We build special machines to order, one customer at a time. A research institute that finishes antenna reflectors needs a lapping cell: two equal column-mounted robot arms on rails, one along each long side of the work.

1. Quantity: one cell a year.
2. Work: a carbon-fibre reflector, 2400 x 4580 mm, 70 mm thick, 110 kg. Its face is a shallow bowl, with radii of 8.9 m across and 9.9 m along. Hold it face up without springing it. It comes and goes by crane.
3. Coverage: a 130 mm lap that spins and orbits must reach the whole face and overrun the edge by half its width.
4. A robot may be reset along its rails a few times per reflector. Half an hour each time is acceptable.
5. Lap force: 20 to 80 N, held on any slope of the face. The lap must leave the work if power or air fails.
6. Payload: 10 kg at the lap beside the head itself, for slurry hose, tracker target and lap force.
7. Each arm ends in an ISO 9409-1-160-6-M10 flange, so that the institute can fit other heads.
8. The arms must stay where they are when power is cut.
9. Space: what stands on the floor must fit 7 x 5.6 m. The crane hook reaches 6 m. The floor carries 20 t in all.
10. Supplies are 400 V three-phase and air at 6 bar. Others deliver cabinets, fence, slurry pump and laser tracker. Leads must run protected to the head.
11. Abrasive, water-based slurry splashes the head and wrist and must not reach bearings or drives.
12. Our own mill and grinder take work up to 1.3 m long. Longer cuts go to an outside shop, so keep them few.

# The design

## What the reflector asks of the arms

The face rises 328 mm from its lowest point to its highest corner, and slopes up to 15°. Each robot laps its own half. With the beds' centres 2480 mm from the middle, the end of the centreline lies √(2480² + 2340²) = 3410 mm from a column at mid-bed.

Two links of 1402 and 1401 mm and a 446 mm hand reach 3249 mm straight. One position is therefore not enough. From three stations at -1500, 0 and +1500 mm, the farthest lap position, with overrun, is √(2480² + 905²) = 2640 mm away. The rails allow ±1852 mm.

The wrist must stay bent, because when straight its first and last axes line up and it cannot pitch the head. With a 50° bend the arm still reaches 3.1 m.

## Keeping gravity off the long joints

An elbow that lifts would carry 65 kg x 9.81 x 1.85 m = 1.2 kN m from head and payload alone, all the time. I make slew and elbow turn about vertical axes and give height to one slide on the column. Only the slide and the wrist then work against weight.

The moving arm is estimated at about 500 kg with payload, so 4.9 kN, centred about 1.7 m from the column when stretched.

| Axis | Needed | Provided |
|---|---|---|
| Slew | about 2100 kg m² to turn; 8.3 kN m tilting | 19 N m x 180 x 0.85 = 2.9 kN m, 30°/s in 0.4 s; bearings 34 kN m |
| Lift | 4.9 kN | 6.4 N m x 3 x 2π / 0.01 m x 0.85 = 10 kN; ball screw 52.9 kN, its thrust bearings 29 kN |
| Elbow | 264 kg at about 1.15 m = 3.0 kN m tilting | 1.5 kN m drive; bearings 4 kN m |
| Roll | up to √(325² + 127²) = 350 N m with the wrist bent 90° | 3.2 x 210 x 0.75 = 500 N m |
| Bend | about 100 N m on the steepest slope | 350 N m |
| Flange | about 127 N m with the head on its side | 2.7 x 100 x 0.65 = 175 N m |

The lift's blocks stand 570 mm apart, so the tilting moment puts 8.3 / 0.57 / 2 = 7.3 kN on each, against 77 kN. The column's back wall, at its windows, sees 21 kN over 250 x 15 mm, or 6 MPa. The upper arm's two sides see about 10 MPa at the hub. Stiffness sets these plates, not strength.

## Rails without a five-metre machining job

A machined bed would be a 5 m outside job. Instead the iron bed stays as cast, but for its drilled holes. Each rail is four ground lengths of 1249.4 mm, aligned on shims, bedded in 10 mm of resin and screwed down.

A driven rail axis would need a rack and motor for a few moves per reflector. A chain hoist does that, and four M20 screws then clamp the base. At 130 N m each gives about 32 kN. With 0.07 friction on two faces that holds 18 kN, and the robot's weight brings it to over 19 kN.

Unclamped, an arm stretched across the bed would tip the robot against its slack clamps: 4.9 x (1.7 - 0.3) = 6.9 kN m against 18 x 0.3 = 5.4. Along the bed it is 6.2 against 7.7. The rule is therefore: arm along the bed before the screws are slackened. Because a rule can be forgotten, the bars must also catch the robot in any pose while the clamp screws are slack. Making those screws captive would not do, as the bars could still sink 7 mm to the channel's floor. Each bar needs further screws that are never slackened, and two of them would take 1.5 / 0.345 = 4.3 kN from a tipping robot. How they are fitted, and how little slack still lets the base slide over the rails' joints, has to be worked out.

## Pressing with 20 N from a two-tonne robot

80 N is under 1% of the lift's rated force, so the arm cannot meter it. The head has its own 30 mm slide. Two springs hold its 160 N up with 280 N, and a 32 mm air cylinder (804 mm²) brings it down. At half stroke the springs pull 331 N, so 20 to 80 N on the work takes 2.4 to 3.1 bar. A load cell closes the loop.

The spindle runs 10 mm off centre in a turning quill, which gives the orbit. It delivers 3.6 N m; the lap takes 80 N x 0.63 x 43 mm = 2.2 N m. A spherical bearing lets the lap tilt 3° to follow the face.

## Holding the bowl without bending it

On 18 fixed pads, three could carry everything, about 360 N each. Three rocking beams with six tilting triangles share the load at about 60 N a pad. Once the pads are set, a lock nut with medium-strength thread locker holds each one's rod in its triangle, as a dry nut could work loose while the lap shakes the work. The lock nuts that hold the triangles' rods in the beams get the same. Six edge stops end at least 14 mm under the face beside them, so the lap can overrun.

## Pieces, materials, processes

| Family | Material | Process and what it asks |
|---|---|---|
| Beds, bases | cast iron | sand cast; 1° draft, cores open below |
| Rails | C45 | milled, ground as a set |
| Column, hood | S235 | laser-cut, the thick foot flame-cut, welded; sole and shelf machined afterwards outside |
| Upper arm | 6061-T6 | cut, welded; root and hub seat machined afterwards |
| Forearm, its cover | A356 | sand cast; seam filled by foam tape |
| Carriage, fork, wrist, head plates | 6061-T6 | milled; pocket corners of 12 mm or more |
| Elbow hub, housings, quill | 6061-T6 | turned |
| Thrust tube | stainless 420 | hardened and ground for the seal lip |
| Wrist cap | PA12 | printed |

Servos, reducers, ball screws, guides, bearings, seals, belts, cylinder and valve are bought.

## Leads through the middle

Cables and air hose rise through the slew reducer (bore 110), roll in an energy chain behind the bellows, and pass the elbow (64), the roll (52) and the flange (28 sleeve). The tightest twist is bend plus flange, 315° over 1.3 m, or 242° a metre. The cable is chosen for 360.

## Assembly and service

Anchor the beds and bed the rails. Set down base, reducer and turntable as one unit, and clamp it. Lower the column over the slew motor, then fit hood, arm, forearm, wrist and head. Zero holes at each turning joint set the encoders. The bellows pull off their tape for greasing, and rear covers open the column.

## Check against the brief

The model that follows still lacks the screws that catch a slackened robot, the lift's second brake, and safety-rated limits or stops for the wrist axes; all three hold up its release.

| Need | Verdict |
|---|---|
| 1 One a year | met: no process needs volume tooling beyond casting patterns; not costed |
| 2 Support | about 60 N a pad; springing to be tested |
| 3 Coverage | reach and height met: 2.64 m needed, 3.1 m available; lap height spans 1425 to 2334 mm, face 1665 to 1993; clearance between the two arms to be tested |
| 4 Reset time | to be tested; the tracker must find the work anew each time |
| 5 Force, retreat | 3.8 bar at full stroke and 80 N, from a 5 bar valve; on the steepest slope the slide presses 5 N less by its weight, which the controller must allow for; this and seal friction to be tested. When power fails, the valve exhausts and the springs' 280 N lift the slide's 160 N; whether it also exhausts when only the air fails is to be tested, or a quick-exhaust valve added |
| 6 Payload | met in lapping poses: with the 10 kg, bend about 100 of 350 N m, roll at most 350 of 500, flange at most 127 of 175 |
| 7 Flange | met: six M10 on 160 mm, pilot 100 mm, dowel 10 mm |
| 8 Holding | missed until the lift has a second brake; there are brakes on all six axes, the bend's acting through its belt; to be tested |
| 9 Space, mass | met: 6.07 x 5.03 m of 7 x 5.6, 4.62 m high; 17.2 t estimated, of 20. The tallest lift, the hood over the lift motor, tops out at 5.11 m under the 6 m hook |
| 10 Supplies | met: motors for 400 V, 3.8 of the 6 bar used at most, leads enclosed as far as the head |
| 11 Slurry | seals, wiper and gaskets at head and wrist; the lid over the elbow's motor has no opening, as slurry would run through it onto motor and reducer. The motor carries no weight; an estimated 60 W from it and its brake, through 0.67 m² of sheet at 5 W/m² K, warm the air inside by 18 K, which it can bear; to be tested |
| 12 Long cuts | met: column front, column weldment, arm weldment and the three 1.44 m support beams go out; the arm because it stands 1.24 m tall for its root to be faced |

Weak spots, all still open:

- The lift has no counterweight. One brake holds it, through one coupling and screw. As the arm could fall on someone, the carriage must get a second, spring-applied brake that grips the guides when power is cut and holds the 4.9 kN alone; its margin, its lead through the well-filled energy chain and its room between the blocks and beside the guards have to be worked out.
- The wrist axes have no hard stops; the controller alone limits them, and an axis that ran on far past its limits could tear the leads. Safety-rated limits or stops must be added before release.
- The pads at the slew and elbow stops suit a slow jog and are renewed after a hard hit. At 30°/s the slew brings 2100 x 0.524² / 2 = 288 J; pads and stop pins have to be worked out for full speed, and enlarged if they fail.
- Head held sideways, the bend can need all of its 350 N m, so such poses are for passing through, and the controller must bar programs from dwelling in them.
- With springs 10% weak and all 10 kg on the slide, the lap still lifts, but stops about 2 mm short of the top, and 1 mm more for each 3 N of friction. If the test shows too little lift, stronger springs must go in.

design.py (build123d, millimetres) builds the pieces and their assembly, and ends with product, the parts list, where each made piece names the folder of its shop programs. Part 1 of 5:

FILE: design.py
"""Lapping cell: two six-axis column robots on rail beds, and an antenna reflector on its whiffletree."""
import math
from collections import defaultdict
from functools import cache
from typing import NamedTuple

from build123d import *


UP, DOWN, AHEAD, BACK, LEFT, RIGHT = (Vector(v) for v in ((0, 0, 1), (0, 0, -1), (1, 0, 0), (-1, 0, 0), (0, 1, 0), (0, -1, 0)))
HERE, FLIP, ALONG_X = Location(), Rot(180, 0, 0), Rot(0, 90, 0)
CUT = Mode.SUBTRACT
PLAY, WIDE_PLAY = 0.04, 0.2  # the clearance of a small and of a large pilot, off the spigot
TIGHT, SNUG = 0.03, 0.01  # a seat's grip on a large and on a small bearing; each has a shoulder too
LEAD_IN, SMALL_HOLE = 0.6, 6.6
EDGE_BREAK, HAND_HOLE = 0.4, 200  # on large plates: the outline, and openings that are longer than this all round; small plates are tumbled
# Milled, sawn and cast edges that are drawn sharp are deburred by hand before coating

# Screws are of class 10.9 and set with thread locker, but for those that are slackened to set something: rail clamps, belts, edge stops.
# Metric screws: pitch, tap drill, clearance hole, counterbore, ISO 4762 head, key
THREAD = {3: (0.5, 2.5, 3.4, 6.5, 5.5, 2.5), 4: (0.7, 3.3, 4.5, 8.2, 7, 3), 5: (0.8, 4.2, 5.5, 9.5, 8.5, 4), 6: (1, 5, 6.6, 11.5, 10, 5),
          8: (1.25, 6.8, 9, 15, 13, 6), 10: (1.5, 8.5, 11, 18, 16, 8), 12: (1.75, 10.2, 13.5, 21, 18, 10), 16: (2, 14, 17.5, 26, 24, 14),
          20: (2.5, 17.5, 22, 33, 30, 17)}
WASHER = {8: (8.4, 16, 1.6), 10: (10.5, 20, 2), 12: (13, 24, 2.5), 16: (17, 30, 3)}  # ISO 7089, 300 HV: bore, outside, thickness
DOWEL, DOWEL_FIT = {5: 40, 6: 16, 10: 24, 12: 40, 16: 80, 25: 50}, 0.02  # ISO 2338, but for the stop pins: each size's length; its holes are reamed so much under or over


def grid(xs, ys, zs):
    return [Vector(x, y, z) for x in xs for y in ys for z in zs]


def both(*values):
    return [s * v for v in values for s in (-1, 1)]


def ring(pcd, count, z=0, start=None):
    """A bolt circle about Z; it starts half a step from X unless told otherwise."""
    start = 180 / count if start is None else start
    return [Vector(pcd / 2, 0, z).rotate(Axis.Z, start + k * 360 / count) for k in range(count)]


def toward(point, way):
    return Plane(origin=point, z_dir=way).location


def turn(place, way):
    return (place * Pos(way)).position - place.position


class Bolts(NamedTuple):
    """A pattern of screws: their points on the joint face, and the way to their heads."""
    points: list
    way: Vector
    m: int
    length: int
    grip: float  # from the joint face to the heads
    sunk: float = 0  # depth of the counterbores
    button: bool = False
    washer: bool = False

    def at(self, place):
        return self._replace(points=[(place * Pos(p)).position for p in self.points], way=turn(place, self.way))

    def seats(self):
        return [toward(p, self.way) for p in self.points]

    @property
    def head(self):
        return self.grip + (WASHER[self.m][2] if self.washer else 0)

    @property
    def depth(self):
        return math.ceil(self.length - self.head + 1.5 * THREAD[self.m][0])


class Pins(NamedTuple):
    """A pattern of dowels: their points on the face that they are pressed into, and the way they stand out."""
    points: list
    way: Vector
    d: int
    proud: float

    at, seats = Bolts.at, Bolts.seats


def clocking(bolts):
    """The diamond pin between two screws of a reducer's output: the pilot centres the link, and the pin only clocks it.
    It is pressed into the link and slips into the reducer, whose bearings take no pressing force."""
    first, d = bolts.points[0], 12 if bolts.m > 12 else 10 if bolts.m > 8 else 6
    return Pins([Vector(math.hypot(first.X, first.Y), 0, first.Z)], -bolts.way, d, DOWEL[d] / 2)


class Servo(NamedTuple):
    """An AC servo motor: its flange's face lies on z = 0, the shaft points down."""
    frame: int
    length: int
    flange: int
    pilot: float
    pcd: int
    m: int
    shaft: int
    reach: int
    key: int
    kg: float
    text: str

    def bolts(self, length):
        return Bolts(ring(self.pcd, 4), UP, self.m, length, self.flange)

    @property
    def plug(self):
        return Vector(0, self.frame / 2 + 8, self.length - 25)


class Cycloid(NamedTuple):
    """A hollow cycloidal gearhead: its carrier's face lies on z = 0, its case's flange on z = high."""
    od: int
    skirt: int
    high: int
    spigot: tuple
    carrier: tuple
    pilot: int
    bore: int
    motor: Servo
    motor_at: Location
    case_bolts: Bolts
    carrier_bolts: Bolts
    kg: tuple
    text: str
    dog_r: int = 0

    @property
    def dog(self):
        """The stop pin in the case, which runs in a groove of the link on the carrier."""
        return Pins([Vector(self.dog_r, 0, self.skirt)], DOWN, DOG, self.skirt + STOP_PAD[1] - 1)


class Wave(NamedTuple):
    """A hollow strain wave unit: its flange starts on z = 0, its output looks up, its input down."""
    od: int
    flange: int
    body: int
    depth: int
    out_d: int
    out_z: int
    bore: int
    shaft: int
    hub: int
    hub_z: int
    flange_bolts: Bolts
    out_bolts: Bolts
    in_bolts: Bolts
    kg: tuple
    text: str


# ---------------------------------------------------------------- bought drives
SERVO_180 = Servo(180, 250, 18, 114.3, 200, 12, 35, 79, 10, 19.5, "AC servo motor, frame 180, 400 V 3 kW, 19 N m, 1500 rpm, 24 V brake, absolute encoder, thermal protector")
SERVO_100 = Servo(100, 235, 10, 95, 115, 8, 19, 55, 6, 7.0, "AC servo motor, frame 100, 400 V 2 kW, 6.4 N m, 3000 rpm, 24 V brake, absolute encoder, thermal protector")
SERVO_80 = Servo(80, 170, 8, 70, 90, 6, 19, 35, 6, 3.7, "AC servo motor, frame 80, 400 V 1 kW, 3.2 N m, 3000 rpm, 24 V brake, absolute encoder, thermal protector")
SERVO_60 = Servo(60, 110, 6, 50, 70, 4, 14, 30, 5, 1.3, "AC servo motor, frame 60, 400 V 400 W, 1.27 N m, 3000 rpm, encoder, thermal protector")
SLEW_RATIO, LIFT_RATIO, ELBOW_RATIO, ROLL_RATIO, WAVE_RATIO, SPIN_RATIO = 180, 3, 300, 210, 100, 3
DOG, STOP_PAD = 25, (30, 14)  # the end stops of slew and elbow: a hardened pin, and a pad at each end of its groove
SLEW_UNIT = Cycloid(590, 4, 145, (160, 6), (440, 95), 200, 110, SERVO_180, Pos(-155, 0, 194) * Rot(0, 0, 180),
                    Bolts(ring(550, 16, 145), DOWN, 16, 80, 50), Bolts(ring(340, 12), DOWN, 16, 70, 45, 6), (98, 84, 1),
                    "hollow cycloidal reducer size 500, 180 to 1, 4900 N m, main bearings for 34 kN m, sealed, input spigot 114.3, reamed for a stop pin", 268)
ELBOW_UNIT = Cycloid(330, 10, 115, (286, 30), (200, 70), 100, 64, SERVO_100, Pos(86, 0, 145),
                     Bolts(ring(308, 12, 115), DOWN, 10, 45, 25), Bolts(ring(150, 12), DOWN, 12, 55, 32, 6, washer=True), (33, 14, 0.4),
                     "hollow cycloidal reducer size 160, 300 to 1, 1570 N m, main bearings for 4 kN m, sealed, reamed for a stop pin", 122)
ROLL_UNIT = Cycloid(250, 8, 85, (218, 30), (160, 55), 80, 52, SERVO_80, Pos(67, 0, 115),
                    Bolts(ring(234, 16, 85), DOWN, 8, 45, 25), Bolts(ring(128, 12), DOWN, 10, 40, 20, 29, washer=True), (17, 7, 0.3),
                    "hollow cycloidal reducer size 100, 210 to 1, 980 N m, main bearings for 2450 N m and 4900 N m in a stop, sealed")
WAVE_45 = Wave(195, 16, 160, 44, 134, 32, 52, 62, 70, -52, Bolts(ring(180, 18), UP, 6, 25, 16), Bolts(ring(100, 12, 32), UP, 8, 30, 20, 30),
               Bolts(ring(61, 6, -52), DOWN, 4, 20, 16, 8), (6.8, 2.0, 0.86), "strain wave reducer, sealed hollow gearhead 45 with output pilot, 100 to 1, 353 N m, bearing for 1127 N m")
WAVE_32 = Wave(147, 11, 115, 32.5, 97, 25, 36, 44, 54, -39.5, Bolts(ring(132, 12), UP, 5, 20, 11), Bolts(ring(72, 12, 25), UP, 5, 50, 44, 17),
               Bolts(ring(45, 6, -39.5), DOWN, 4, 8, 4), (3.06, 0.9, 0.4), "strain wave reducer, high-torque hollow gearhead 32 with output pilot, 100 to 1, 178 N m, bearing for 580 N m")
WAVE_THREAD = 4.5  # the depth of the threads in the input's end
BELT_PITCH, BELT_WIDE, BELT_BACK, PITCH_LINE = 5, 15, 1.7, 0.57  # HTD 5M
BIG_TEETH, SMALL_TEETH = 60, 30
BEND_BELT, ORBIT_BELT = 950, 450
BELT_MIDDLE, MOTOR_TO_BELT = 14, 24  # from the large pulley's face, and from the motor's
PULLEY_WIDE, BELT_SET = 24, 1.5  # each motor shifts so far either way to tension its belt


def centres(belt):
    """The distance between the two pulleys under a belt of that length."""
    free, step = belt - (BIG_TEETH + SMALL_TEETH) * BELT_PITCH / 2, (BIG_TEETH - SMALL_TEETH) * BELT_PITCH / math.pi
    return round((free + math.sqrt(free ** 2 - 2 * step ** 2)) / 4, 1)


# ---------------------------------------------------------------- axes
UPPER_ARM, FOREARM, DROP, HAND = 1402, 1401, 229, 344
SLEW_SEAT = 390  # the base frame, above the rails
LIFT_ZERO = SLEW_SEAT + 1021 - DROP  # the forearm's axis above the rails
RANGES = {"slew": (-145, 145), "lift": (-5, 904), "elbow": (-156, 156), "roll": (-183, 183), "bend": (-120, 120), "flange": (-195, 195)}
OVERTRAVEL = {"slew": 2, "lift": 20, "elbow": 0.5}  # from the ends of the controller's range to the stops
TRAVEL = {axis: (low - OVERTRAVEL.get(axis, 0), high + OVERTRAVEL.get(axis, 0)) for axis, (low, high) in RANGES.items()}
POSES = {"left": dict(side=-1, rail=1060, slew=-53, lift=340, elbow=106.5, roll=-5, bend=-51, flange=9),
         "right": dict(side=1, rail=-570, slew=-33.5, lift=380, elbow=103.5, roll=9, bend=-78, flange=-1)}

# ---------------------------------------------------------------- bed and rails
BED_X, BED_LONG, BED_WIDE, BED_TOP, LEDGE, BED_HIGH = 2480, 5000, 1100, 800, 350, 750
BED_WALL, BED_DECK, BED_BAYS, BAY, DRAFT = 26, 55, 7, 710, 1
BAYS_AT = [Pos(0, (k - BED_BAYS // 2) * BAY, 0) for k in range(BED_BAYS)]
ANCHORS = grid(both(492), range(-2000, 2001, 500), [LEDGE])
RAIL_X, RAIL_WIDE, RAIL_HIGH = 215, 180, 130
RAIL_TOP = BED_HIGH + RAIL_HIGH
CHANNEL = (320, 4600, 32)  # the rails overhang it and make a T-slot
# The bed is too long to machine. Once it is anchored, the rails are aligned on shims in its cast recess, and resin is poured under and beside them
BEDDING = 10  # the resin's thickness, which takes up the casting's warp; the recess's rim stands as high against the rail
RAIL_LONG, RAIL_GAP = 1250, 0.6  # each rail is four butted lengths, milled and then ground as a set
RAILS_AT = [[Pos(x, y, BED_HIGH) for x in both(RAIL_X)] for y in range((RAIL_LONG - BED_LONG) // 2, BED_LONG // 2, RAIL_LONG)]
RAIL_CAP = (THREAD[20][3] - WIDE_PLAY, 10)  # a flush plug that is set in sealant on each screw's head
RAIL_BOLTS = Bolts(grid([0], (-500, 0, 500), [0]), UP, 20, 140, 100, 30)
HOIST_HOLES = grid([0], both(2400), [BED_HIGH])  # M20, for the eye that anchors the chain hoist
CLAMP_BAR, CLAMP_Y = (310, 100, 25), 398
CLAMP_BOLTS = Bolts(grid(both(90), [0], [-RAIL_HIGH]), UP, 20, 180, RAIL_HIGH + 30, 26)  # 130 N m each: they hold 19 kN along the rails
RAIL_TRAVEL = CHANNEL[1] / 2 - CLAMP_Y - CLAMP_BAR[1] / 2

# ---------------------------------------------------------------- base: z from the rails, x toward the work
BASE_HALF, BASE_CORNER, BASE_PLATE, BASE_PAD, BASE_WALL = 430, 75, 55, 60, 24
BASE_BREAK = 1.5  # round the plate and the neck, wide enough for the casting's scatter
DRUM_D, DRUM_HIGH, NECK_D = 734, 305, 602
BOX_X, BOX_HALF, BOX_HIGH, SOCKET_X, SOCKET_Z = -436, 222, 295, -418, 160
BOX_PAD = ((-408, -326), 135, 315)
SOCKET_ROWS, SOCKET_PITCH = {28: ("slew", "elbow", "roll", "bend", "flange", "lift"), -18: ("spin", "air", "signals", "orbit", "switches")}, 44
SOCKETS = {use: ((k - (len(row) - 1) / 2) * SOCKET_PITCH, SOCKET_Z + z) for z, row in SOCKET_ROWS.items() for k, use in enumerate(row)}
SOCKET_KINDS = {"air": "Air inlet", "signals": "Signal socket", "switches": "Signal socket"}  # no motor's plug enters a 24 V socket
SOCKET_THREAD = 20  # with a pitch of 1.5
SOCKET_BOLTS = Bolts(grid([SOCKET_X], both(148), [SOCKET_Z - 80, SOCKET_Z + 80]), BACK, 6, 16, 6)
SHOE, SHOE_PLAY, SHOE_LEAD, SHOE_Y = (94, 120, 25), 0.3, 4, 307
SHOE_X = RAIL_X + RAIL_WIDE / 2 + SHOE_PLAY + SHOE[0] / 2
SHOE_HOLES = [Vector(20, -35, 0), Vector(-20, 35, 0)]
SHOE_BOLTS = Bolts([Vector(i * (SHOE_X + h.X), j * (SHOE_Y + h.Y), 0) for i in (-1, 1) for j in (-1, 1) for h in SHOE_HOLES], UP, 16, 70, 48, 13)
JACK_HOLES = grid(both(269), both(384), [BASE_PAD])
OIL_HOLES, DRAINS = grid(both(180), both(395), [BASE_PLATE]), ring(480, 4, SLEW_SEAT)
GROOVE_DRAINS = ring(520, 2, SLEW_SEAT - STOP_PAD[1])
TOW_EYES = [Bolts([Vector(0, s * BASE_HALF, BASE_PLATE / 2)], LEFT * s, 20, 30, 0) for s in (-1, 1)]  # screwed in for a change of station

# ---------------------------------------------------------------- column: z from the rails, x along the upper arm
SLEW_AT = Pos(0, 0, SLEW_SEAT)
DISC_D, TABLE, FOOT = 750, 49, 58  # a plate of 50, ground on both faces, and one of 60 whose sole is faced after welding
TABLE_Z = SLEW_SEAT + SLEW_UNIT.high
FOOT_Z = TABLE_Z + TABLE
WALL_Z, SHELF_Z, HOOD_Z, TOP_Z = FOOT_Z + FOOT, 3075, 3100, 3715
HALF, SIDE_Y = 245, (165, 180)
FRONT_X, RIB_X, BACK_X, HOOD_X = (126, 145), (-125, -110), (-270, -255), 332  # the front is a plate of 20, ground for the guides
BAY_Z, STEP_Z, GUSSET = 1400, (1400, 1970, 2555), (90, 480)
FOOT_BOLTS = Bolts([Vector(345, 0, FOOT_Z).rotate(Axis.Z, a) for a in (*both(12, 58, 75, 95, 122, 155, 171), 180)], UP, 16, 70, 44, 14)
FOOT_PINS = Pins(grid([45], both(340), [FOOT_Z]), UP, 12, 20)  # a dowel and a diamond pin; foot and turntable are reamed by one jig
TOOLING_HOLES = grid([-180, 100], both(142), [FOOT_Z])
HOOD_SHEET, HOOD_FOOT, HOOD_ROOF, ROOF_PAD = 6, 10, 10, 20
HOOD_BOLTS = Bolts(grid([-195, 10, 235], both(218), [HOOD_Z]), UP, 8, 25, HOOD_FOOT)
ROOF_PADS = {100: grid([240], both(157), [TOP_Z]), 66: grid([-175], both(120), [TOP_Z + HOOD_SHEET])}
DOUBLER_HOLES = grid([-205, -155], both(45), [TOP_Z + HOOD_SHEET])
UPPER_COVER_Z, LOWER_COVER_Z, LOWER_COVER_HALF, COVER_SHEET = (BAY_Z + 20, TOP_Z - 25), (WALL_Z + 15, BAY_Z - 10), 210, 3
UPPER_COVER_BOLTS = Bolts(grid([BACK_X[0]], both(222), [1470, 2240, 3010, 3640]), BACK, 6, 10, COVER_SHEET, button=True)
LOWER_COVER_BOLTS = Bolts(grid([BACK_X[0]], both(145), [690, 1360]), BACK, 6, 10, COVER_SHEET, button=True)
BELLOWS_Z, BELLOWS_X, PLEATS, SILL = (724, 2995), (305, 341), 24, 40
GUARD_X, GUARD_TUBE = (FRONT_X[0], 345), (100, 20, 2)
GUARD_BOLTS = Bolts(grid([135], [HALF], [800, 1510, 2220, 2930]), LEFT, 6, 16, COVER_SHEET, button=True)
CABLE_Y, LOOP_Z, LIFT_CABLE_Y, TRUNK_WAY, LIFT_WAY = 105, 1365, 28, 70, 40
# The arm's harness: each cable's diameter and its place in the bundle
HARNESS = dict(orbit=(10, 0, 5.5), spin=(10, 0, -5.5), signals=(7, 8, 0), air=(6, -8, 0), flange=(10, 10.5, 10), bend=(11, -10.5, 10.5),
               roll=(11, -10.5, -10.5), earth=(4, 0, -14), elbow=(12, 11, -10.5))

# lift
GUIDE_Y, GUIDE_Z, GUIDE, BLOCK = 200, (850, 2950), (45, 38), (86, 70, 139)  # size 45
BLOCK_Z, BLOCK_X = (40, 610), FRONT_X[1] + BLOCK[1]
GUIDE_BOLTS = Bolts(grid([FRONT_X[1]], [0], range(925, 2900, 150)), BACK, 12, 35, FRONT_X[1] - FRONT_X[0])
BLOCK_BOLTS = Bolts(grid([BLOCK_X], both(30), both(30)), AHEAD, 10, 130, 116, 14)
SCREW_X, SCREW_D, LEAD = 225, 40, 10
GUIDE_PINS = Pins(grid([FRONT_X[1]], [GUIDE_Y - GUIDE[0] / 2 - 5], range(1000, 2801, 450)), AHEAD, 10, 8)  # the datum of one guide; the carriage aligns the other
SPOT_FACE = 2  # cut into the shelf after welding, square to the guides
LIFT_AT = Pos(SCREW_X, 0, HOOD_Z - SPOT_FACE)
THRUST, STEADY, STEADY_Z = (30, 62, 30), (30, 62, 16), (1330, 1370)
SEAT_TOP, THRUST_Z, LANTERN_D, LANTERN_TOP, GEARBOX = 15, -25, 170, 125, 135
LANTERN_BOLTS = Bolts(ring(136, 4, 0, 0), UP, 10, 130, 113, 12)
SCREW_END, DRIVE_END, COUPLING_WAY = (22, 6), (25, 8), LEFT.rotate(Axis.Z, 25)  # shaft and key of the ball screw, and of the gearbox
COUPLING_SCREWS = [COUPLING_WAY * end[0] / 2 + UP * z for end, z in ((SCREW_END, 45), (DRIVE_END, 92))]
GEARBOX_BOLTS = Bolts(ring(145, 4, LANTERN_TOP), UP, 8, 30, 15)
STEADY_BOLTS = Bolts(grid([FRONT_X[1]], both(52), [sum(STEADY_Z) / 2]), AHEAD, 10, 130, 116, 14)
BRACKET_Z = (410, 490)
NUT_BOLTS = Bolts([Vector(39, 0, 0).rotate(Axis.Z, a) for a in both(45, 75, 105, 135)], DOWN, 8, 30, 14).at(Pos(SCREW_X, 0, BRACKET_Z[0]))  # DIN 69051
BRACKET_X = FRONT_X[1] + 10
BUFFER, STOP_Y, STOP = (80, 40), -112, (100, 80, 120)  # a stop bears the drive's peak of 25 kN and the arm's 4.9 kN together
BUFFER_STUD = Bolts([Vector(195, 0, 0)], UP, 12, 35, 0)
STOP_BOLTS = Bolts(grid([FRONT_X[1]], both(23), [-20, 20 - STOP[2]]), AHEAD, 12, 100, STOP[0] - 15, 15)
SWITCH, SWITCH_GAP, SWITCH_Y, OVERRUN = (12, 50), 2, -40, 2  # the nut bracket trips a switch just past the controller's range, 18 before its buffer
SWITCH_Z = [LIFT_ZERO + end + edge + over for end, edge, over in zip(RANGES["lift"], BRACKET_Z, both(OVERRUN))]
STOPS_AT = [Pos(0, STOP_Y, LIFT_ZERO + TRAVEL["lift"][0] + BRACKET_Z[0] - BUFFER[1]), Pos(0, STOP_Y, LIFT_ZERO + TRAVEL["lift"][1] + BRACKET_Z[1] + BUFFER[1]) * FLIP]

# ---------------------------------------------------------------- carriage and upper arm: x from the column's axis, z from the forearm's
CARRIAGE_X, CARRIAGE_HALF, CARRIAGE_Z, TUNNEL = (BLOCK_X, 345), 243, (-40, 690), (305, 155)
BRACKET_BOLTS = Bolts(grid([TUNNEL[0]], [-120, -50, 40], [BRACKET_Z[0] + 20, BRACKET_Z[1] - 20]), AHEAD, 10, 45, 27, 13)
ROOT_X, ROOT_Z = (CARRIAGE_X[1], 380), (70, 685)
ROOT_BOLTS = Bolts(grid([ROOT_X[0]], both(205), [135, 370, 525]) + grid([ROOT_X[0]], both(50, 105), [105, 650]), AHEAD, 16, 65, 35, washer=True)
ROOT_PINS = Pins(grid([ROOT_X[0]], both(205), [205]), AHEAD, 12, 20)  # a dowel and a diamond pin
ARM_HALF, ARM_PLATE, ARM_WEB, ARM_FLOOR, ARM_DECK, ARM_CABLE_Z = 160, 15, 10, 308, 490, 400
KNEE_X, ARM_GUSSET_Z, BOSS_X, BOSS = (500, 750), (282, 442), 1094, (120, 20, 590)
ARM_CAP = 5
# The harness hangs in a round energy chain behind the bellows, from a bracket under the column's cable way to one under the carriage's
CHAIN_D, CHAIN_DROP, CHAIN_R = 54, 75, CABLE_Y
CHAIN_ENDS = [Pos(SCREW_X, -CABLE_Y, LOOP_Z - CHAIN_DROP), Pos(SCREW_X, CABLE_Y, ARM_CABLE_Z - CHAIN_DROP) * Rot(0, 0, 180)]
CHAIN_BOLTS = Bolts(grid([FRONT_X[1] - SCREW_X], [0], both(26)), AHEAD, 6, 20, 8)
SLING_HOLE, LIFT_INDEX = (750, 0, 545), (3, 40)
HUB_D, HUB_BORE, HUB_Z, ELBOW_Z = 370, 336, (295, 555), 285
ELBOW_AT = Pos(0, 0, ELBOW_Z)
HUB_WEB = ELBOW_Z + ELBOW_UNIT.high
HUB_PORT = Vector(HUB_D / 2, 0, 460).rotate(Axis.Z, 150)
CAN_D, CAN_SHEET, CAN_TOP, CAN_RING, CAN_LID = 325, 2, 1120, (390, 5), (340, 5)
CAN_BOLTS = Bolts(ring(354, 6, HUB_Z[1], 0), UP, 5, 16, CAN_RING[1])
CLIP_X, CLIP_HALF, CLIP_Z, CLIP_SHEET = -195, 100, (895, 1095), 3

# ---------------------------------------------------------------- forearm: x from the elbow's axis (turned pieces: z)
FORE_X, FORE_R, FORE_WALL, FORE_BOSS, EYE_X = (-188, 520), 163, 11, 190, 450
SEAM_Z, TAIL_Z, LUG = 135, -30, (15, 136, -36)  # the cover's seam runs at 45 degrees through the elbow's axis
SEAM_GAP, SEAM_TAPE = 4.5, 6  # between two faces as cast, and the foam that fills it
COVER_BOLTS = Bolts(grid([LUG[0]], both(LUG[1]), [LUG[2]]), BACK, 8, 55, 40, 2)  # their heads bear on spot faces
COLLAR_X, BARREL_D, BARREL_X, ROLL_OUT = 572, 280, 695, 678
ROLL_AT = Pos(0, 0, ROLL_OUT) * FLIP
ROLL_SEAT = ROLL_OUT - ROLL_UNIT.high
ROLL_WEB = ROLL_SEAT - ROLL_UNIT.spigot[1]
COLLAR_BOLTS = Bolts(ring(302, 8, FORE_X[1]), UP, 8, 55, 40, 12)
DATUM_FLAT, TAIL_X, WEEP_X = 1.5, -182, 300
SEAL = (230, 260, 15)
NECK_X, NECK_TUBE, NECK_BORE, NECK_FLANGE = (722, 745, 948, 960), 208, 184, 248
NECK_BOLTS = Bolts(ring(263, 8, NECK_X[0]), UP, 8, 45, NECK_X[1] - NECK_X[0])
FORK_BOLTS = Bolts(ring(228, 8, NECK_X[3]), DOWN, 8, 25, 12)

# ---------------------------------------------------------------- fork and wrist: from the wrist's centre (turned pieces: z)
FORK_X, FORK_R, FORK_HALF, SLOT_X, SLOT_HALF, FORK_WALL, CHEEK = NECK_X[3] - FOREARM, 125, 230, -241, 112, 15, 124
FORK_ROOT, MILL_R, MOTOR_PLATE = 20, 12, 10
GASKET_SHEET, GASKET, LID_BRIM, LID_HIGH = 1.5, 1.2, 8, 30  # the gasket as cut, and squeezed
LID_BOLTS = Bolts(grid(range(-408, 0, 102), both(FORK_R - 8), [0]) + ring(2 * (FORK_R - 8), 8, 0, -90)[:5], UP, 5, 20, GASKET + LID_BRIM)
BODY_X, BODY_Y, BODY_Z, BEND_SPACER = (-105, 160), 108, 104, 6
BEND_AT = Pos(0, 0, CHEEK + WAVE_45.flange) * Rot(0, 180, 0)
BEND_OUT, BEND_BOSS = CHEEK + WAVE_45.flange - WAVE_45.out_z, (150, SLOT_HALF - 1)  # a rim on the wrist body takes the reducer's pilot
BEND_BOLTS = WAVE_45.flange_bolts.at(Pos(0, 0, CHEEK))
BEND_MOTOR_Z = CHEEK + WAVE_45.flange - WAVE_45.hub_z + BELT_MIDDLE - MOTOR_TO_BELT
BEND_MOTOR_AT = Pos(-centres(BEND_BELT), 0, BEND_MOTOR_Z) * FLIP * Rot(0, 0, -90)
BEND_PLATE_BOLTS = Bolts(grid([-395, -332], both(78), [BEND_MOTOR_Z]), UP, 6, 20, MOTOR_PLATE)
TRUNNION_BEARING, TRUNNION_Z = (150, 190, 20), -138
TRUNNION_BOLTS = Bolts(ring(135, 4, -BODY_Z), DOWN, 6, 55, 42)
NOSE_D, NOSE_X, NOSE_SPIGOT, FLANGE_SEAT = 205, (130, 277), 140, 250
FLANGE_AT = ALONG_X * Pos(0, 0, FLANGE_SEAT)
FLANGE_OUT = FLANGE_SEAT + WAVE_32.out_z
NOSE_BOLTS = Bolts(ring(190, 6, BODY_X[1]), UP, 6, 30, 18)
STATOR_X, STATOR, ROTOR_BORE, REAR_BEARING = 158, (85, 26), 51, (45, 58, 7)
ROTOR_HUB_D, ROTOR_HUB_X = 74, FLANGE_SEAT + WAVE_32.hub_z - 9
ROTOR_BOLTS = Bolts(ring(64, 4, ROTOR_HUB_X), DOWN, 4, 12, 5)
BRAKE, ENCODER, LEAD_HOLE = (104, 28), (78, 16), 58
LEAD_WAY, LEAD_SLANT, LEAD_SPOT = 7.5, 45, (10, 6)  # the stator's leads leave by a slanted hole, whose drill starts on a spot face
LEAD_WAY_AT = Pos(0, LEAD_HOLE, NOSE_X[0]) * FLIP * Rot(LEAD_SLANT, 0, 0)
BRAKE_BOLTS = Bolts(ring(94, 3, NOSE_X[0]), DOWN, 4, 35, BRAKE[1])
ENCODER_BOLTS = Bolts(ring(68, 2, NOSE_X[0] - BRAKE[1]), DOWN, 3, 20, ENCODER[1])
CAP_X, CAP_HALF, CAP_PLATE, CAP_WALL = -205, 63, 6, 3
CAP_FOAM, CAP_GAP = 3, 2  # the gasket as cut, and squeezed
CAP_BOLTS = Bolts(grid([BODY_X[0]], both(92), both(90)), BACK, 5, 16, CAP_GAP + CAP_PLATE)
BOARD, BOARD_HOLES = (90, 90, 1.6), grid(both(39), both(39), [0])
BOARD_AT = Pos(CAP_X + 13, 0, 0) * ALONG_X
BOARD_PLUGS = dict(trunk=(24, -4), phases=(14, 13), stator=(14, 33), brake=(0, -30), encoder=(0, -12), thermal=(36, -16))

# ---------------------------------------------------------------- head: from the tool flange's face
TOOL_D = 200
TOOL_BOLTS = Bolts(ring(160, 6, 0, 30), UP, 10, 30, 15, 10)  # ISO 9409-1-160-6-M10
TOOL_PILOT, TOOL_RECESS, TOOL_DOWEL = 100, 8, Vector(-80, 0, 0)
HEAD_THICK, HEAD_HALF, HEAD_TOP, HEAD_KNEE, HEAD_FOOT, HEAD_BOTTOM, HEAD_R = 205, 230, 235, -285, 150, -475, 30
HEAD_BEVEL, HEAD_EDGE, HEAD_PLATE, HEAD_SKIN, RIM = 18, 20, 25, 6, 3
HEAD_WAY, HEAD_RECESS, HEAD_CABLES = 50, 6, ("orbit", "spin", "signals", "air")  # the harness is gripped in the head's back
HEAD_VENT = Vector(-35, 0, 0)  # inside the centring ring: the case breathes, and the valve exhausts, through the hollow wrist
SPINDLE_AT = Pos(HEAD_THICK / 2, 0, 0)
DECK, DECK_WIDE = 15, HEAD_THICK - 2 * HEAD_PLATE
DECKS = {"lower": (-400, 176), "middle": (-190, HEAD_HALF - RIM), "upper": (120, HEAD_HALF - RIM)}  # underside and half length
DECK_BOLTS = Bolts(grid([HEAD_PLATE], both(130), [z + DECK / 2 for z, _ in DECKS.values()]), BACK, 6, 30, 18, 7)
RIM_BOLTS = Bolts(grid([HEAD_THICK / 2], [HEAD_HALF - RIM], [DECKS[level][0] + DECK / 2 for level in ("middle", "upper")]), LEFT, 5, 10, RIM, button=True)
NOZZLE_BOLTS = Bolts(grid([0], both(20), [-430]), BACK, 6, 12, 4)  # for the holder of the slurry's hose and nozzle
# The slide weighs 160 N and is drawn lifted: two springs hold it there with 280 N, so the lap leaves the work when air or power fails.
# Air over the piston (804 mm2) brings it down; at half stroke 2.4 to 3.1 bar put 20 to 80 N on the work. Springs and piston act on a yoke,
# and the slide hangs from that by a load cell, on which the valve's loop is closed.
ROD_D, ROD_Y, BUSH, STROKE, ECCENTRIC = 16, (-145, 164), (28, 70), 30, 10
SLIDE_Z, QUILL_BEARING, SLIP_RING, QUILL_TOP = (-323, -263), (80, 100, 10), (136, 40), -198
ORBIT_MOTOR_AT = Pos(0, centres(ORBIT_BELT), SLIDE_Z[0] - BELT_MIDDLE + MOTOR_TO_BELT) * Rot(0, 0, -90)
NUT_PLATE, NUT_PLATE_AT = (70, 57, 4), Pos(0, centres(ORBIT_BELT), SLIDE_Z[0])
SPIN_GEARBOX, SPIN_GEARBOX_AT = 75, Pos(ECCENTRIC, 0, QUILL_TOP) * Rot(0, 0, 45)  # it has its motor's flange and shaft
SPIN_INPUT_AT = Pos(0, 0, SPIN_GEARBOX) * Rot(0, 0, 45)
SPIN_MOTOR_AT = SPIN_GEARBOX_AT * SPIN_INPUT_AT
QUILL_PULLEY_AT = Pos(0, 0, SLIDE_Z[0])
QUILL_BOLTS = Bolts(ring(64, 3), DOWN, 5, 100, 90, 62)  # through the shield and the pulley
QUILL_PINS = Pins(ring(64, 3, -PULLEY_WIDE, 0)[1:], UP, 5, PULLEY_WIDE + 8)
SHIELD_D, SHIELD_TOP = 80, SLIDE_Z[0] - PULLEY_WIDE
HEAD_FOAM, RIM_GAP = 3, 2  # the case's gaskets as cut, and squeezed
WIPER, WIPER_D, WIPER_PILOT, WIPER_Z, SPINDLE_HOLE = (SHIELD_D, 100, 10), 110, 88, HEAD_BOTTOM + RIM + RIM_GAP, 92
WIPER_BOLTS = Bolts(ring(100, 4, DECKS["lower"][0]), UP, 4, 25, DECK)
SLIP_LEAD_X = -46
SLIP_BOLTS = Bolts(ring(122, 2, SLIDE_Z[1], 45), UP, 4, 45, SLIP_RING[1] - 2)
CYLINDER, CYLINDER_AT = (47, 44 + STROKE), Pos(0, -95, DECKS["middle"][0] + DECK)
CYLINDER_BOLTS = Bolts(ring(46, 4), DOWN, 6, 25, DECK)  # ISO 21287, bore 32
CYLINDER_PORTS = [toward((0, -CYLINDER[0] / 2, z), RIGHT) for z in (8.2, CYLINDER[1] - 8.2)]  # under and over the piston
LOAD_CELL, LOAD_CELL_AT, YOKE = (32, 30), Pos(0, CYLINDER_AT.position.Y, SLIDE_Z[1]), (132, 24, 6)
YOKE_AT = LOAD_CELL_AT * Pos(0, 0, LOAD_CELL[1] + YOKE[2])
CELL_BOLT, CELL_STUD = Bolts([Vector()], DOWN, 8, 60, 50, 10), Bolts([Vector()], DOWN, 8, 16, YOKE[2])
SPRING, SPRING_X, SPRING_EYE = (24, 3.2, 70, 264), 56, 15  # outside, wire, coils and free length from hook to hook
SPRING_TENSION, SPRING_GRADE = 50, "EN 10270-1 DH, 1820 MPa"  # the initial tension that is wound in, in N, and the wire
ANCHOR_STUDS = Bolts(grid(both(SPRING_X), [0], [0]), UP, 6, 8, 0)
SPRING_TOP = Pos(0, CYLINDER_AT.position.Y, DECKS["upper"][0]) * FLIP
SPRING_LONG = SPRING_TOP.position.Z - YOKE_AT.position.Z - 2 * SPRING_EYE
PORT, FITTING = (9.73, 0.907, 7.5), (14, 21)  # G1/8: diameter, pitch, depth; a push-in elbow's height and reach
VALVE, STRIP = (50, 80), (36, 110, 30)
STRIP_BOLTS = Bolts(grid([0], both(62), [0]), UP, 4, 12, 3)
VALVE_AT, HEAD_STRIP_AT = Pos(0, CYLINDER_AT.position.Y + (VALVE[0] - CYLINDER[0]) / 2, DECKS["upper"][0]) * FLIP, Pos(20, 100, DECKS["upper"][0]) * FLIP
VALVE_PORTS = [toward(way * VALVE[0] / 2 + UP * 50, way) for way in (RIGHT, LEFT)]  # inlet and outlet
VALVE_BOLTS = Bolts(grid(both(33), [0], [0]), UP, 4, 12, 3)
SPINDLE_D, SPINDLE_Z, SPINDLE_FLAT, SPINDLE_BEARING, NOSE_CAP = 25, (-535, -246), 12, (25, 37, 7), (50, HEAD_BOTTOM - 2)
THRUST_TUBE, SPINDLE_SEAL = (28, 1.5, 0.3), (28, 40, 7)  # the tube's outside, wall and lead-in; it is hardened and ground for the lip, to DIN 3760
SPINDLE_SEATS = (HEAD_BOTTOM + SPINDLE_SEAL[2] + 2, SHIELD_TOP - SPINDLE_BEARING[2] - 1)  # the undersides of its two bearings
SPIN_COUPLING, SET_SCREW_Z = (40, -268, -208), (-215, -257, -505)
LAP_D, LAP_Z, LAP_DISC, LAP_FOAM, LAP_PAD = 130, -610, 12, 8, 2
# The lap lies on the work by a spherical bearing, and two pins in loose holes turn it
LAP_BALL, LAP_TILT = (12, 22, 10, 7, 18), 3  # ISO 12240-1 E: bore, outside, the two rings' widths, ball
LAP_BOSS, LAP_COLLAR, LAP_GAP = LAP_Z + 4, (30, 23, 4), 3
LAP_PIVOT, NOSE_FACE = LAP_BOSS - LAP_BALL[3] / 2, LAP_BOSS + LAP_GAP
LAP_BOLT = Bolts([Vector(0, 0, LAP_PIVOT - LAP_BALL[2] / 2 + 0.5)], DOWN, 8, 25, 0.5, button=True)
LAP_PINS, PIN_PLAY = Pins(ring(38, 2, NOSE_FACE), DOWN, 6, 9), 1.5
LAP_FACE = LAP_Z - LAP_DISC - LAP_FOAM - LAP_PAD

# ---------------------------------------------------------------- earth screws on bare spots; the wire leaves along each one's x
EARTH_BOLT, LUG_END = Bolts([Vector()], UP, 6, 8, 2), (26.5, 0, 3.8)
EARTH_AT = {"base": Plane((SOCKET_X, -20, SOCKET_Z - 50), RIGHT, AHEAD).location, "column": Plane((FRONT_X[0], 20, 1200), DOWN, BACK).location,
            "forearm": Plane((-122, 0, ROLL_WEB), AHEAD, DOWN).location, "wrist": Plane((0, -61, NOSE_X[0]), AHEAD, DOWN).location,
            "head": Plane((-55, 75, DECKS["upper"][0]), AHEAD, DOWN).location}

# ---------------------------------------------------------------- zero holes
# At each turning axis's zero a gauge enters a reamed hole on both sides of the joint, and the encoder is set there; the slew's is one plumb pin.
ZERO_HOLE, SLEW_ZERO = (6.02, 8), (12.02, -315)
ZERO_AT = {"hub": toward((HUB_D / 2, 0, ELBOW_Z + 25), AHEAD), "forearm": toward((FORE_BOSS - 10, 0, ELBOW_Z - 15), AHEAD),
           "barrel": toward((-BARREL_D / 2, 0, BARREL_X - 25), BACK), "roll flange": toward((-BARREL_D / 2, 0, BARREL_X + 15), BACK),
           "fork": toward((0, FORK_R, SLOT_HALF + 20), LEFT), "wrist": toward((0, BODY_Y, SLOT_HALF - 20), LEFT),
           "nose": toward((-88, 0, NOSE_X[1] - 15), BACK), "tool": toward((5 - TOOL_D / 2, 0, NOSE_X[1] + 15), BACK)}

# ---------------------------------------------------------------- reflector and its supports
DISH_WIDE, DISH_Y, DISH_CORNER, DISH_THICK, DISH_LIFT = 2400, (-2340, 2240), 900, 70, 60
DISH_RADII, DISH_LOW = (8900, 9900), (30, 1665)  # across and along; the lowest point in y and z
POST, POST_FOOT, POST_CAP, POST_OUT, EDGE_STOP = (80, 4), (210, 12), 10, 68, (80, 100, 10, 60)
# Each post is so long that its stop ends 14 or more under the face beside it, and the lap can overrun the edge
POSTS = {"Tip post": (1810, [(0, DISH_Y[0] - POST_OUT, 90)]), "End post": (1775, [(0, DISH_Y[1] + POST_OUT, -90)]),
         "Front post": (1680, [(-DISH_WIDE / 2 - POST_OUT, -1190, 0), (DISH_WIDE / 2 + POST_OUT, -1190, 180)]),
         "Rear post": (1630, [(-DISH_WIDE / 2 - POST_OUT, 720, 0), (DISH_WIDE / 2 + POST_OUT, 720, 180)])}
# The stops are drawn back in their slots while the reflector is lowered, and then closed on it; a plastic pad leads it in
EDGE_SLOT, EDGE_PAD, EDGE_LEAD = 15, (15, 80), (12, 20)
EDGE_BOLTS = Bolts(grid([0], both(15), [POST_CAP]), UP, 8, 25, EDGE_STOP[2], washer=True)
EDGE_PAD_BOLTS = Bolts(grid([0], both(15), [EDGE_STOP[1] - EDGE_PAD[1] + 12]), BACK, 5, 16, 7, 8)
STAND, STAND_FOOT, STAND_LONG, STAND_CAP, PIVOT_Z = (100, 5), (390, 15), 1148, 58, 1200
BEAM, BEAM_NECK, BEAM_ARM, TRIANGLE_R, TRIANGLE, TRIANGLE_Z = (1440, 60, 50), (600, 40, 30), 680, 230, 20, 1375
# Each beam rocks on a pin in two bushes, and each triangle on a spherical bearing, so that the pads share the load by themselves
BEAM_BUSH, BEAM_PLAY = (16, 18, 17, 24, 1), 0.2  # bore, outside, length, flange and its thickness
ROCKER_BALL, ROCKER_GAP, ROCKER_TILT, TILT_STOP = (16, 32, 21, 15, 28.6), 2, 2, (110, 10)  # ISO 12240-1 K
ROCKER_Z = ROCKER_BALL[2] / 2 - ROCKER_GAP
ROCKER_PIN = Pins([Vector(-40, 0, -ROCKER_GAP)], UP, 6, 8)  # it keeps the triangle from turning
STANDS = [(-830, -745, -90), (830, -745, 90), (0, 1680, 180)]
PAD, PAD_SQUEEZE, ROD_STEP, ROCKER_ROD = (110, 80), 0.5, 50, 300


# ================================================================ features
def block(x, y, z, mode=Mode.ADD):
    """A box between these limits; one number means that far to each side."""
    x, y, z = (v if isinstance(v, (tuple, list)) else (-v, v) for v in (x, y, z))
    with Locations((sum(x) / 2, sum(y) / 2, sum(z) / 2)):
        Box(abs(x[1] - x[0]), abs(y[1] - y[0]), abs(z[1] - z[0]), mode=mode)


def rod(d, z0, z1, at=(HERE,), mode=Mode.ADD):
    with Locations(*[(Pos(a) if isinstance(a, Vector) else a) * Pos(0, 0, (z0 + z1) / 2) for a in at]):
        Cylinder(d / 2, abs(z1 - z0), mode=mode)


def bore(d, z0, z1, at=(HERE,)):
    rod(d, z0, z1, at, CUT)


def break_edges(plate):
    """Breaks the cut edges of a flat piece on both faces."""
    chamfer([edge for face in plate.faces().sort_by(SortBy.AREA)[-2:] for wire in face.wires() if wire.length > HAND_HOLE for edge in wire.edges()], EDGE_BREAK)


def clearance(bolts, fitted=0):
    _, _, hole, sink, _, _ = THREAD[bolts.m]
    bore(fitted or hole, 0, bolts.grip, bolts.seats())
    if bolts.sunk:
        bore(WASHER[bolts.m][1] + 2 if bolts.washer else sink, bolts.grip, bolts.grip + bolts.sunk, bolts.seats())


def slotted(bolts, travel=2 * BELT_SET):
    """Slots along X in place of the pattern's holes."""
    with BuildSketch(*[Plane(p, AHEAD, bolts.way) for p in bolts.points]) as slots:
        SlotCenterToCenter(travel, THREAD[bolts.m][2])
    extrude(slots.sketch, amount=bolts.grip, dir=bolts.way, mode=CUT)


def tapped(bolts, through=0):
    """Threads for the pattern: through so much, or blind with the tap drill two pitches deeper."""
    pitch, drill = THREAD[bolts.m][:2]
    bore(bolts.m, -(through or bolts.depth), 0, bolts.seats())
    if not through:
        bore(drill, -bolts.depth - math.ceil(2 * pitch), -bolts.depth, bolts.seats())


def pressed(pins, spare=2):
    bore(pins.d - DOWEL_FIT, pins.proud - DOWEL[pins.d] - spare, 0, pins.seats())


def slipped(pins, play=DOWEL_FIT):
    bore(pins.d + play, 0, pins.proud + 2, pins.seats())


def zero_hole(where):
    bore(ZERO_HOLE[0], -ZERO_HOLE[1], 1, [ZERO_AT[where]])


def stop_angle(unit, axis):
    """Where a stop pad's centre lies, for the dog to meet it at the end of the travel."""
    return TRAVEL[axis][1] + 2 * math.degrees(math.asin((DOG + STOP_PAD[0]) / 4 / unit.dog_r))


def stop_groove(unit, axis, z):
    end = stop_angle(unit, axis)
    with BuildSketch(Plane.XY.offset(z)) as groove:
        with BuildLine(mode=Mode.PRIVATE):
            arc = CenterArc((0, 0), unit.dog_r, -end, 2 * end)
        SlotArc(arc, STOP_PAD[0] + WIDE_PLAY)
    extrude(groove.sketch, amount=STOP_PAD[1], dir=DOWN, mode=CUT)


def outline(points, plane=Plane.XY, radius=0):
    with BuildSketch(plane) as sketch:
        with BuildLine():
            Polyline(*points, close=True)
        make_face()
        if radius:
            fillet(sketch.vertices(), radius)
    return sketch.sketch


def window(u, v, plane, radius=MILL_R):
    u, v = (s if isinstance(s, (tuple, list)) else (-s, s) for s in (u, v))
    return outline([(u[0], v[0]), (u[1], v[0]), (u[1], v[1]), (u[0], v[1])], plane, radius)


def stepped(z0, outside, inside=((0, 0),), edge=LEAD_IN):
    """Half section of a turned piece from z0 up: (diameter, up to z) outside and inside, with a lead-in on each outer corner."""
    def side(steps):
        ends = [z0, *[z for _, z in steps[:-1]], outside[-1][1]]
        return [Vector(d / 2, z) for k, (d, _) in enumerate(steps) for z in ends[k:k + 2]]
    corners, points = side(outside) + side(inside)[::-1], []
    for a, b, c in zip(corners[-1:] + corners, corners, corners[1:] + corners[:1]):
        broken = edge and b.X > 0 and (b - a).cross(c - b).Z > 0
        points += [b + (a - b).normalized() * edge, b + (c - b).normalized() * edge] if broken else [b]
    return outline(points, Plane.XZ)


@cache
def make_plate(x, y, z):
    with BuildPart() as plate:
        block(x, y, z)
    return plate.part


@cache
def make_panel(x, y, z):
    with BuildPart() as panel:
        block(x, y, z)
        break_edges(panel)
    return panel.part


@cache
def make_ring(outside, inside, z0, z1, edge=0.3):
    with BuildPart() as sleeve:
        revolve(stepped(z0, [(outside, z1)], [(inside, z1)], edge), Axis.Z)
    return sleeve.part

@cache
def make_tube(wide, deep, wall, length):
    with BuildPart() as tube:
        with BuildSketch():
            RectangleRounded(wide, deep, 2 * wall)
            RectangleRounded(wide - 2 * wall, deep - 2 * wall, wall, mode=CUT)
        extrude(amount=length)
    return tube.part


# ================================================================ standard parts and bought units
@cache
def make_screw(m, length, button=False):
    """ISO 4762, or ISO 7380."""
    head, key = THREAD[m][4:]
    with BuildPart() as screw:
        rod(m, -length, 0)
        if button:
            revolve(outline([(0, 0), (0.875 * m, 0), (0.875 * m, 0.1 * m), (0.7 * m, 0.35 * m), (0.42 * m, 0.55 * m), (0, 0.55 * m)], Plane.XZ), Axis.Z)
        else:
            rod(head, 0, m)
        with BuildSketch(Plane.XY.offset(0.55 * m if button else m)):
            RegularPolygon((key - button) / 2, 6, major_radius=False)
        extrude(amount=-(0.35 if button else 0.55) * m, mode=CUT)
    return screw.part


@cache
def make_set_screw(m, length):
    with BuildPart() as screw:
        rod(m, -length, 0)
        with BuildSketch():
            RegularPolygon(m / 4, 6, major_radius=False)
        extrude(amount=-m / 2, mode=CUT)
    return screw.part


@cache
def make_tapping_screw():
    with BuildPart() as screw:
        revolve(stepped(-9.5, [(2.9, 0), (5.5, 2.4)], edge=0.8), Axis.Z)
    return screw.part


@cache
def make_nut(m, flats, high):
    with BuildPart() as nut:
        with BuildSketch():
            RegularPolygon(flats / 2, 6, major_radius=False)
            Circle(m / 2, mode=CUT)
        extrude(amount=high)
    return nut.part


@cache
def make_diamond_pin(d, proud):
    """Its round shank is pressed in below z = 0. Its head bears on two lands of d / 4, toward +y and -y, and has room along x."""
    with BuildPart() as pin:
        rod(d - DOWEL_FIT, 0, proud)
        chamfer(pin.edges().group_by(Axis.Z)[-1], d / 10)
        extrude(outline([(0.4 * d, 0), (0, 0.7 * d), (-0.4 * d, 0), (0, -0.7 * d)]), amount=proud, dir=UP, mode=Mode.INTERSECT)
        rod(d, proud - DOWEL[d], 0)
        chamfer(pin.edges().group_by(Axis.Z)[0], d / 10)
    return pin.part


def make_race(size, outer):
    inside, outside, wide = size
    middle = (inside + outside) / 2
    return make_ring(outside, middle + 0.1, 0, wide) if outer else make_ring(middle - 0.1, inside, 0, wide)


def make_ball_ring(size, outer):
    """A ring of a spherical plain bearing, about the ball's centre."""
    inside, outside, wide, narrow, ball = size
    with BuildPart() as race:
        rod(outside, *both((narrow if outer else wide) / 2))
        if outer:
            Sphere((ball + PLAY) / 2, mode=CUT)
        else:
            Sphere(ball / 2, mode=Mode.INTERSECT)
            bore(inside, -wide, wide)
    return race.part


def make_seal(size, z):
    """A shaft seal, drawn into its seat and its shaft."""
    return make_ring(size[1] + 0.4, size[0] - 0.8, z, z + size[2])


@cache
def make_beam_bush():
    inside, outside, long, flange, thick = BEAM_BUSH
    with BuildPart() as bush:
        revolve(stepped(thick - long, [(outside, 0), (flange, thick)], [(inside + 0.06, 0)], 0.2), Axis.Z)
    return bush.part


def keyed(shaft, key, z0, z1, mode=Mode.ADD):
    """A shaft with its DIN 6885 key, or the seat for it."""
    rod(shaft, z0, z1, mode=mode)
    block((0, shaft / 2 + 0.4 * key), key / 2, (z0, z1), mode)


@cache
def make_servo(servo):
    half = servo.frame / 2
    with BuildPart() as case:
        with BuildSketch():
            Rectangle(servo.frame, servo.frame)
            Circle(servo.pcd / 2 + 1.3 * servo.m, mode=Mode.INTERSECT)
        extrude(amount=servo.flange)
        with BuildSketch(Plane.XY.offset(servo.flange)):  # stator and brake, fluted for the screws
            Rectangle(servo.frame, servo.frame)
            corner = half - servo.pcd / math.sqrt(8) + 1.1 * servo.m
            with GridLocations(servo.frame, servo.frame, 2, 2):
                RectangleRounded(2 * corner, 2 * corner, servo.m, mode=CUT)
        extrude(amount=0.8 * servo.length - servo.flange)
        rod(0.9 * servo.frame, 0.8 * servo.length, servo.length)  # encoder
        block(11, (half - 12, half + 16), (servo.plug.Z - 30, servo.plug.Z))  # keyed hybrid plug
        rod(servo.pilot - PLAY, -3, 0)
        bore(servo.shaft + 0.1, -3, 0.7 * servo.length + 0.1)
        bore(half + 1, 19, servo.length / 2 + 1)
        clearance(servo.bolts(0))
    return case.part


@cache
def make_servo_rotor(servo):
    with BuildPart() as rotor:
        rod(servo.shaft, -servo.reach, 0.7 * servo.length)
        rod(servo.frame / 2, 20, servo.length / 2)
        keyed(servo.shaft, servo.key, -servo.reach, -8)
    return rotor.part


def make_cycloid_case(unit):
    face, top = unit.motor_at.position.Z, unit.high + unit.spigot[1]
    play = WIDE_PLAY if face == top else 2 * WIDE_PLAY  # where an input spigot locates the link, the middle one only clocks it
    with BuildPart() as case:
        revolve(stepped(unit.skirt, [(unit.od, unit.high), (unit.spigot[0] - play, top)],
                        [(unit.carrier[0] + 0.2, unit.carrier[1] + 0.2), (unit.bore, 0)]), Axis.Z)
        bolts = unit.case_bolts
        with BuildSketch():  # a scallop for each screw
            with PolarLocations(unit.od / 2, len(bolts.points), 180 / len(bolts.points)):
                SlotCenterToCenter(unit.od - 2 * math.hypot(bolts.points[0].X, bolts.points[0].Y), 3 * bolts.m)
        extrude(amount=unit.high - bolts.grip, mode=CUT)
        clearance(bolts)
        if face == top:  # the motor sits on the case itself
            bore(unit.motor.pilot, -4, 0, [unit.motor_at])
            tapped(unit.motor.bolts(25).at(unit.motor_at))
        else:  # it sits on the link, and a spigot round the input enters the same bore as the motor's pilot
            add(make_ring(unit.motor.pilot - PLAY, 0, -unit.spigot[1], unit.spigot[1]).moved(unit.motor_at * Pos(0, 0, unit.high - face)))
        bore(1.7 * unit.motor.shaft + 0.1, unit.carrier[1] - face, 0, [unit.motor_at])
        if unit.dog_r:
            pressed(unit.dog)
    return case.part


def make_cycloid_carrier(unit):
    with BuildPart() as carrier:
        revolve(stepped(-6, [(unit.pilot - (PLAY if unit.pilot <= 100 else WIDE_PLAY), 0), unit.carrier], [(unit.bore, 0)]), Axis.Z)
        tapped(unit.carrier_bolts)
        slipped(clocking(unit.carrier_bolts))
    return carrier.part


def make_cycloid_input(unit):
    face = unit.motor_at.position.Z
    with BuildPart() as gear:
        rod(1.7 * unit.motor.shaft, unit.carrier[1] + 0.5 - face, min(unit.high + unit.spigot[1] - face, 0) - 10)
        keyed(unit.motor.shaft, unit.motor.key, -unit.motor.reach, 0, CUT)
    return gear.part


def make_wave_housing(unit):
    with BuildPart() as case:
        revolve(stepped(-unit.depth, [(unit.body - PLAY, 0), (unit.od, unit.flange), (unit.body - PLAY, unit.out_z - 6)],
                        [(unit.shaft + 0.2, 2), (unit.out_d + 0.2, 0)]), Axis.Z)
        clearance(unit.flange_bolts)
    return case.part


def make_wave_output(unit):
    with BuildPart() as disc:
        revolve(stepped(2.2, [(unit.out_d - PLAY, unit.out_z)], [(unit.shaft + 0.2, 0)]), Axis.Z)
        tapped(unit.out_bolts)
        slipped(clocking(unit.out_bolts))
    return disc.part


def make_wave_input(unit):
    with BuildPart() as shaft:
        revolve(stepped(unit.hub_z, [(unit.hub - PLAY, -unit.depth - 0.2), (unit.shaft, unit.out_z - 1)], [(unit.bore, 0)], 0.3), Axis.Z)
        tapped(unit.in_bolts, WAVE_THREAD)
    return shaft.part


def tip(teeth):
    return teeth * BELT_PITCH / math.pi - 2 * PITCH_LINE


def toothed(teeth, middle):
    with BuildSketch(Plane.XY.offset(middle)) as rim:
        Circle(tip(teeth) / 2)
        with PolarLocations(tip(teeth) / 2 - 0.6, teeth):
            Circle(1.6, mode=CUT)
    return rim.sketch


def make_large_pulley(bolts, hub=0):
    """Its face lies on z = 0. On a reducer a recess centres it on the hub; on the quill a dowel and a diamond pin do."""
    with BuildPart() as pulley:
        extrude(toothed(BIG_TEETH, -BELT_MIDDLE), amount=PULLEY_WIDE - BELT_MIDDLE, both=True)
        rod(86, -BELT_MIDDLE, 3 if hub else 0)
        bore(2 * bolts.points[0].length - 14, -PULLEY_WIDE, 0)
        if hub:
            bore(hub, 0, 3)
        else:
            slipped(QUILL_PINS)
        clearance(bolts)
    return pulley.part


@cache
def make_small_pulley(servo):
    with BuildPart() as pulley:
        extrude(toothed(SMALL_TEETH, -MOTOR_TO_BELT), amount=8.5, both=True)
        rod(tip(SMALL_TEETH) + 7, -0.75, 0.75, grid([0], [0], [s - MOTOR_TO_BELT for s in both(9.25)]))
        keyed(servo.shaft, servo.key, -40, 0, CUT)
        bore(6, 0, 30, [toward((0, 0, -MOTOR_TO_BELT), LEFT)])
    return pulley.part


@cache
def make_belt(length):
    """The large pulley's axis is z, the small one's lies toward +x; the teeth aren't drawn"""
    span = centres(length)
    lean = math.degrees(math.asin((tip(BIG_TEETH) - tip(SMALL_TEETH)) / 2 / span))
    with BuildPart() as belt:
        with BuildSketch():
            for out, mode in ((BELT_BACK, Mode.ADD), (0, CUT)):
                big, small = tip(BIG_TEETH) / 2 + out, tip(SMALL_TEETH) / 2 + out
                a, b = Vector(0, big).rotate(Axis.Z, -lean), Vector(span, 0) + Vector(0, small).rotate(Axis.Z, -lean)
                with BuildLine():
                    Line(a, b)
                    ThreePointArc(b, (span + small, 0), (b.X, -b.Y))
                    Line((b.X, -b.Y), (a.X, -a.Y))
                    ThreePointArc((a.X, -a.Y), (-big, 0), a)
                make_face(mode=mode)
        extrude(amount=BELT_WIDE / 2, both=True)
    return belt.part


@cache
def make_guide_rail():
    with BuildPart() as rail:
        block((FRONT_X[1], FRONT_X[1] + GUIDE[1]), GUIDE[0] / 2, GUIDE_Z)
        for y in both(GUIDE[0] / 2):  # raceways
            block((FRONT_X[1] + 16, FRONT_X[1] + 28), (y - 5, y + 5), GUIDE_Z, CUT)
        tapped(GUIDE_BOLTS)
    return rail.part


@cache
def make_guide_block():
    with BuildPart() as runner:
        block((FRONT_X[1] + 9, BLOCK_X), BLOCK[0] / 2, BLOCK[2] / 2)
        block((FRONT_X[1], FRONT_X[1] + GUIDE[1] + 0.05), GUIDE[0] / 2 + 0.05, BLOCK[2], CUT)
        for y in both(GUIDE[0] / 2):
            block((FRONT_X[1] + 16.05, FRONT_X[1] + 27.95), (y - 4.95, y + 4.95), BLOCK[2] / 2)
        tapped(BLOCK_BOLTS)
    return runner.part


@cache
def make_ball_screw():
    foot = STEADY_Z[1] - LIFT_AT.position.Z
    with BuildPart() as screw:
        revolve(stepped(foot - 20, [(STEADY[0] + SNUG, foot), (SCREW_D, THRUST_Z), (THRUST[0], 28), (SCREW_END[0], 65)]), Axis.Z)
        keyed(*SCREW_END, 36, 64)
    return screw.part


@cache
def make_ball_nut():
    with BuildPart() as nut:
        revolve(stepped(-14, [(93, 0), (63 - PLAY, 79)], [(SCREW_D + 0.1, 0)]), Axis.Z)
        block(35, 50, 100, Mode.INTERSECT)
        clearance(NUT_BOLTS.at(Pos(-SCREW_X, 0, -BRACKET_Z[0])))
    return nut.part


@cache
def make_shaft_nut():
    with BuildPart() as nut:
        add(make_ring(45, THRUST[0], 0, 20))
        with PolarLocations(22.5, 4):  # slots for the hook spanner
            Box(4, 5, 40, mode=CUT)
    return nut.part
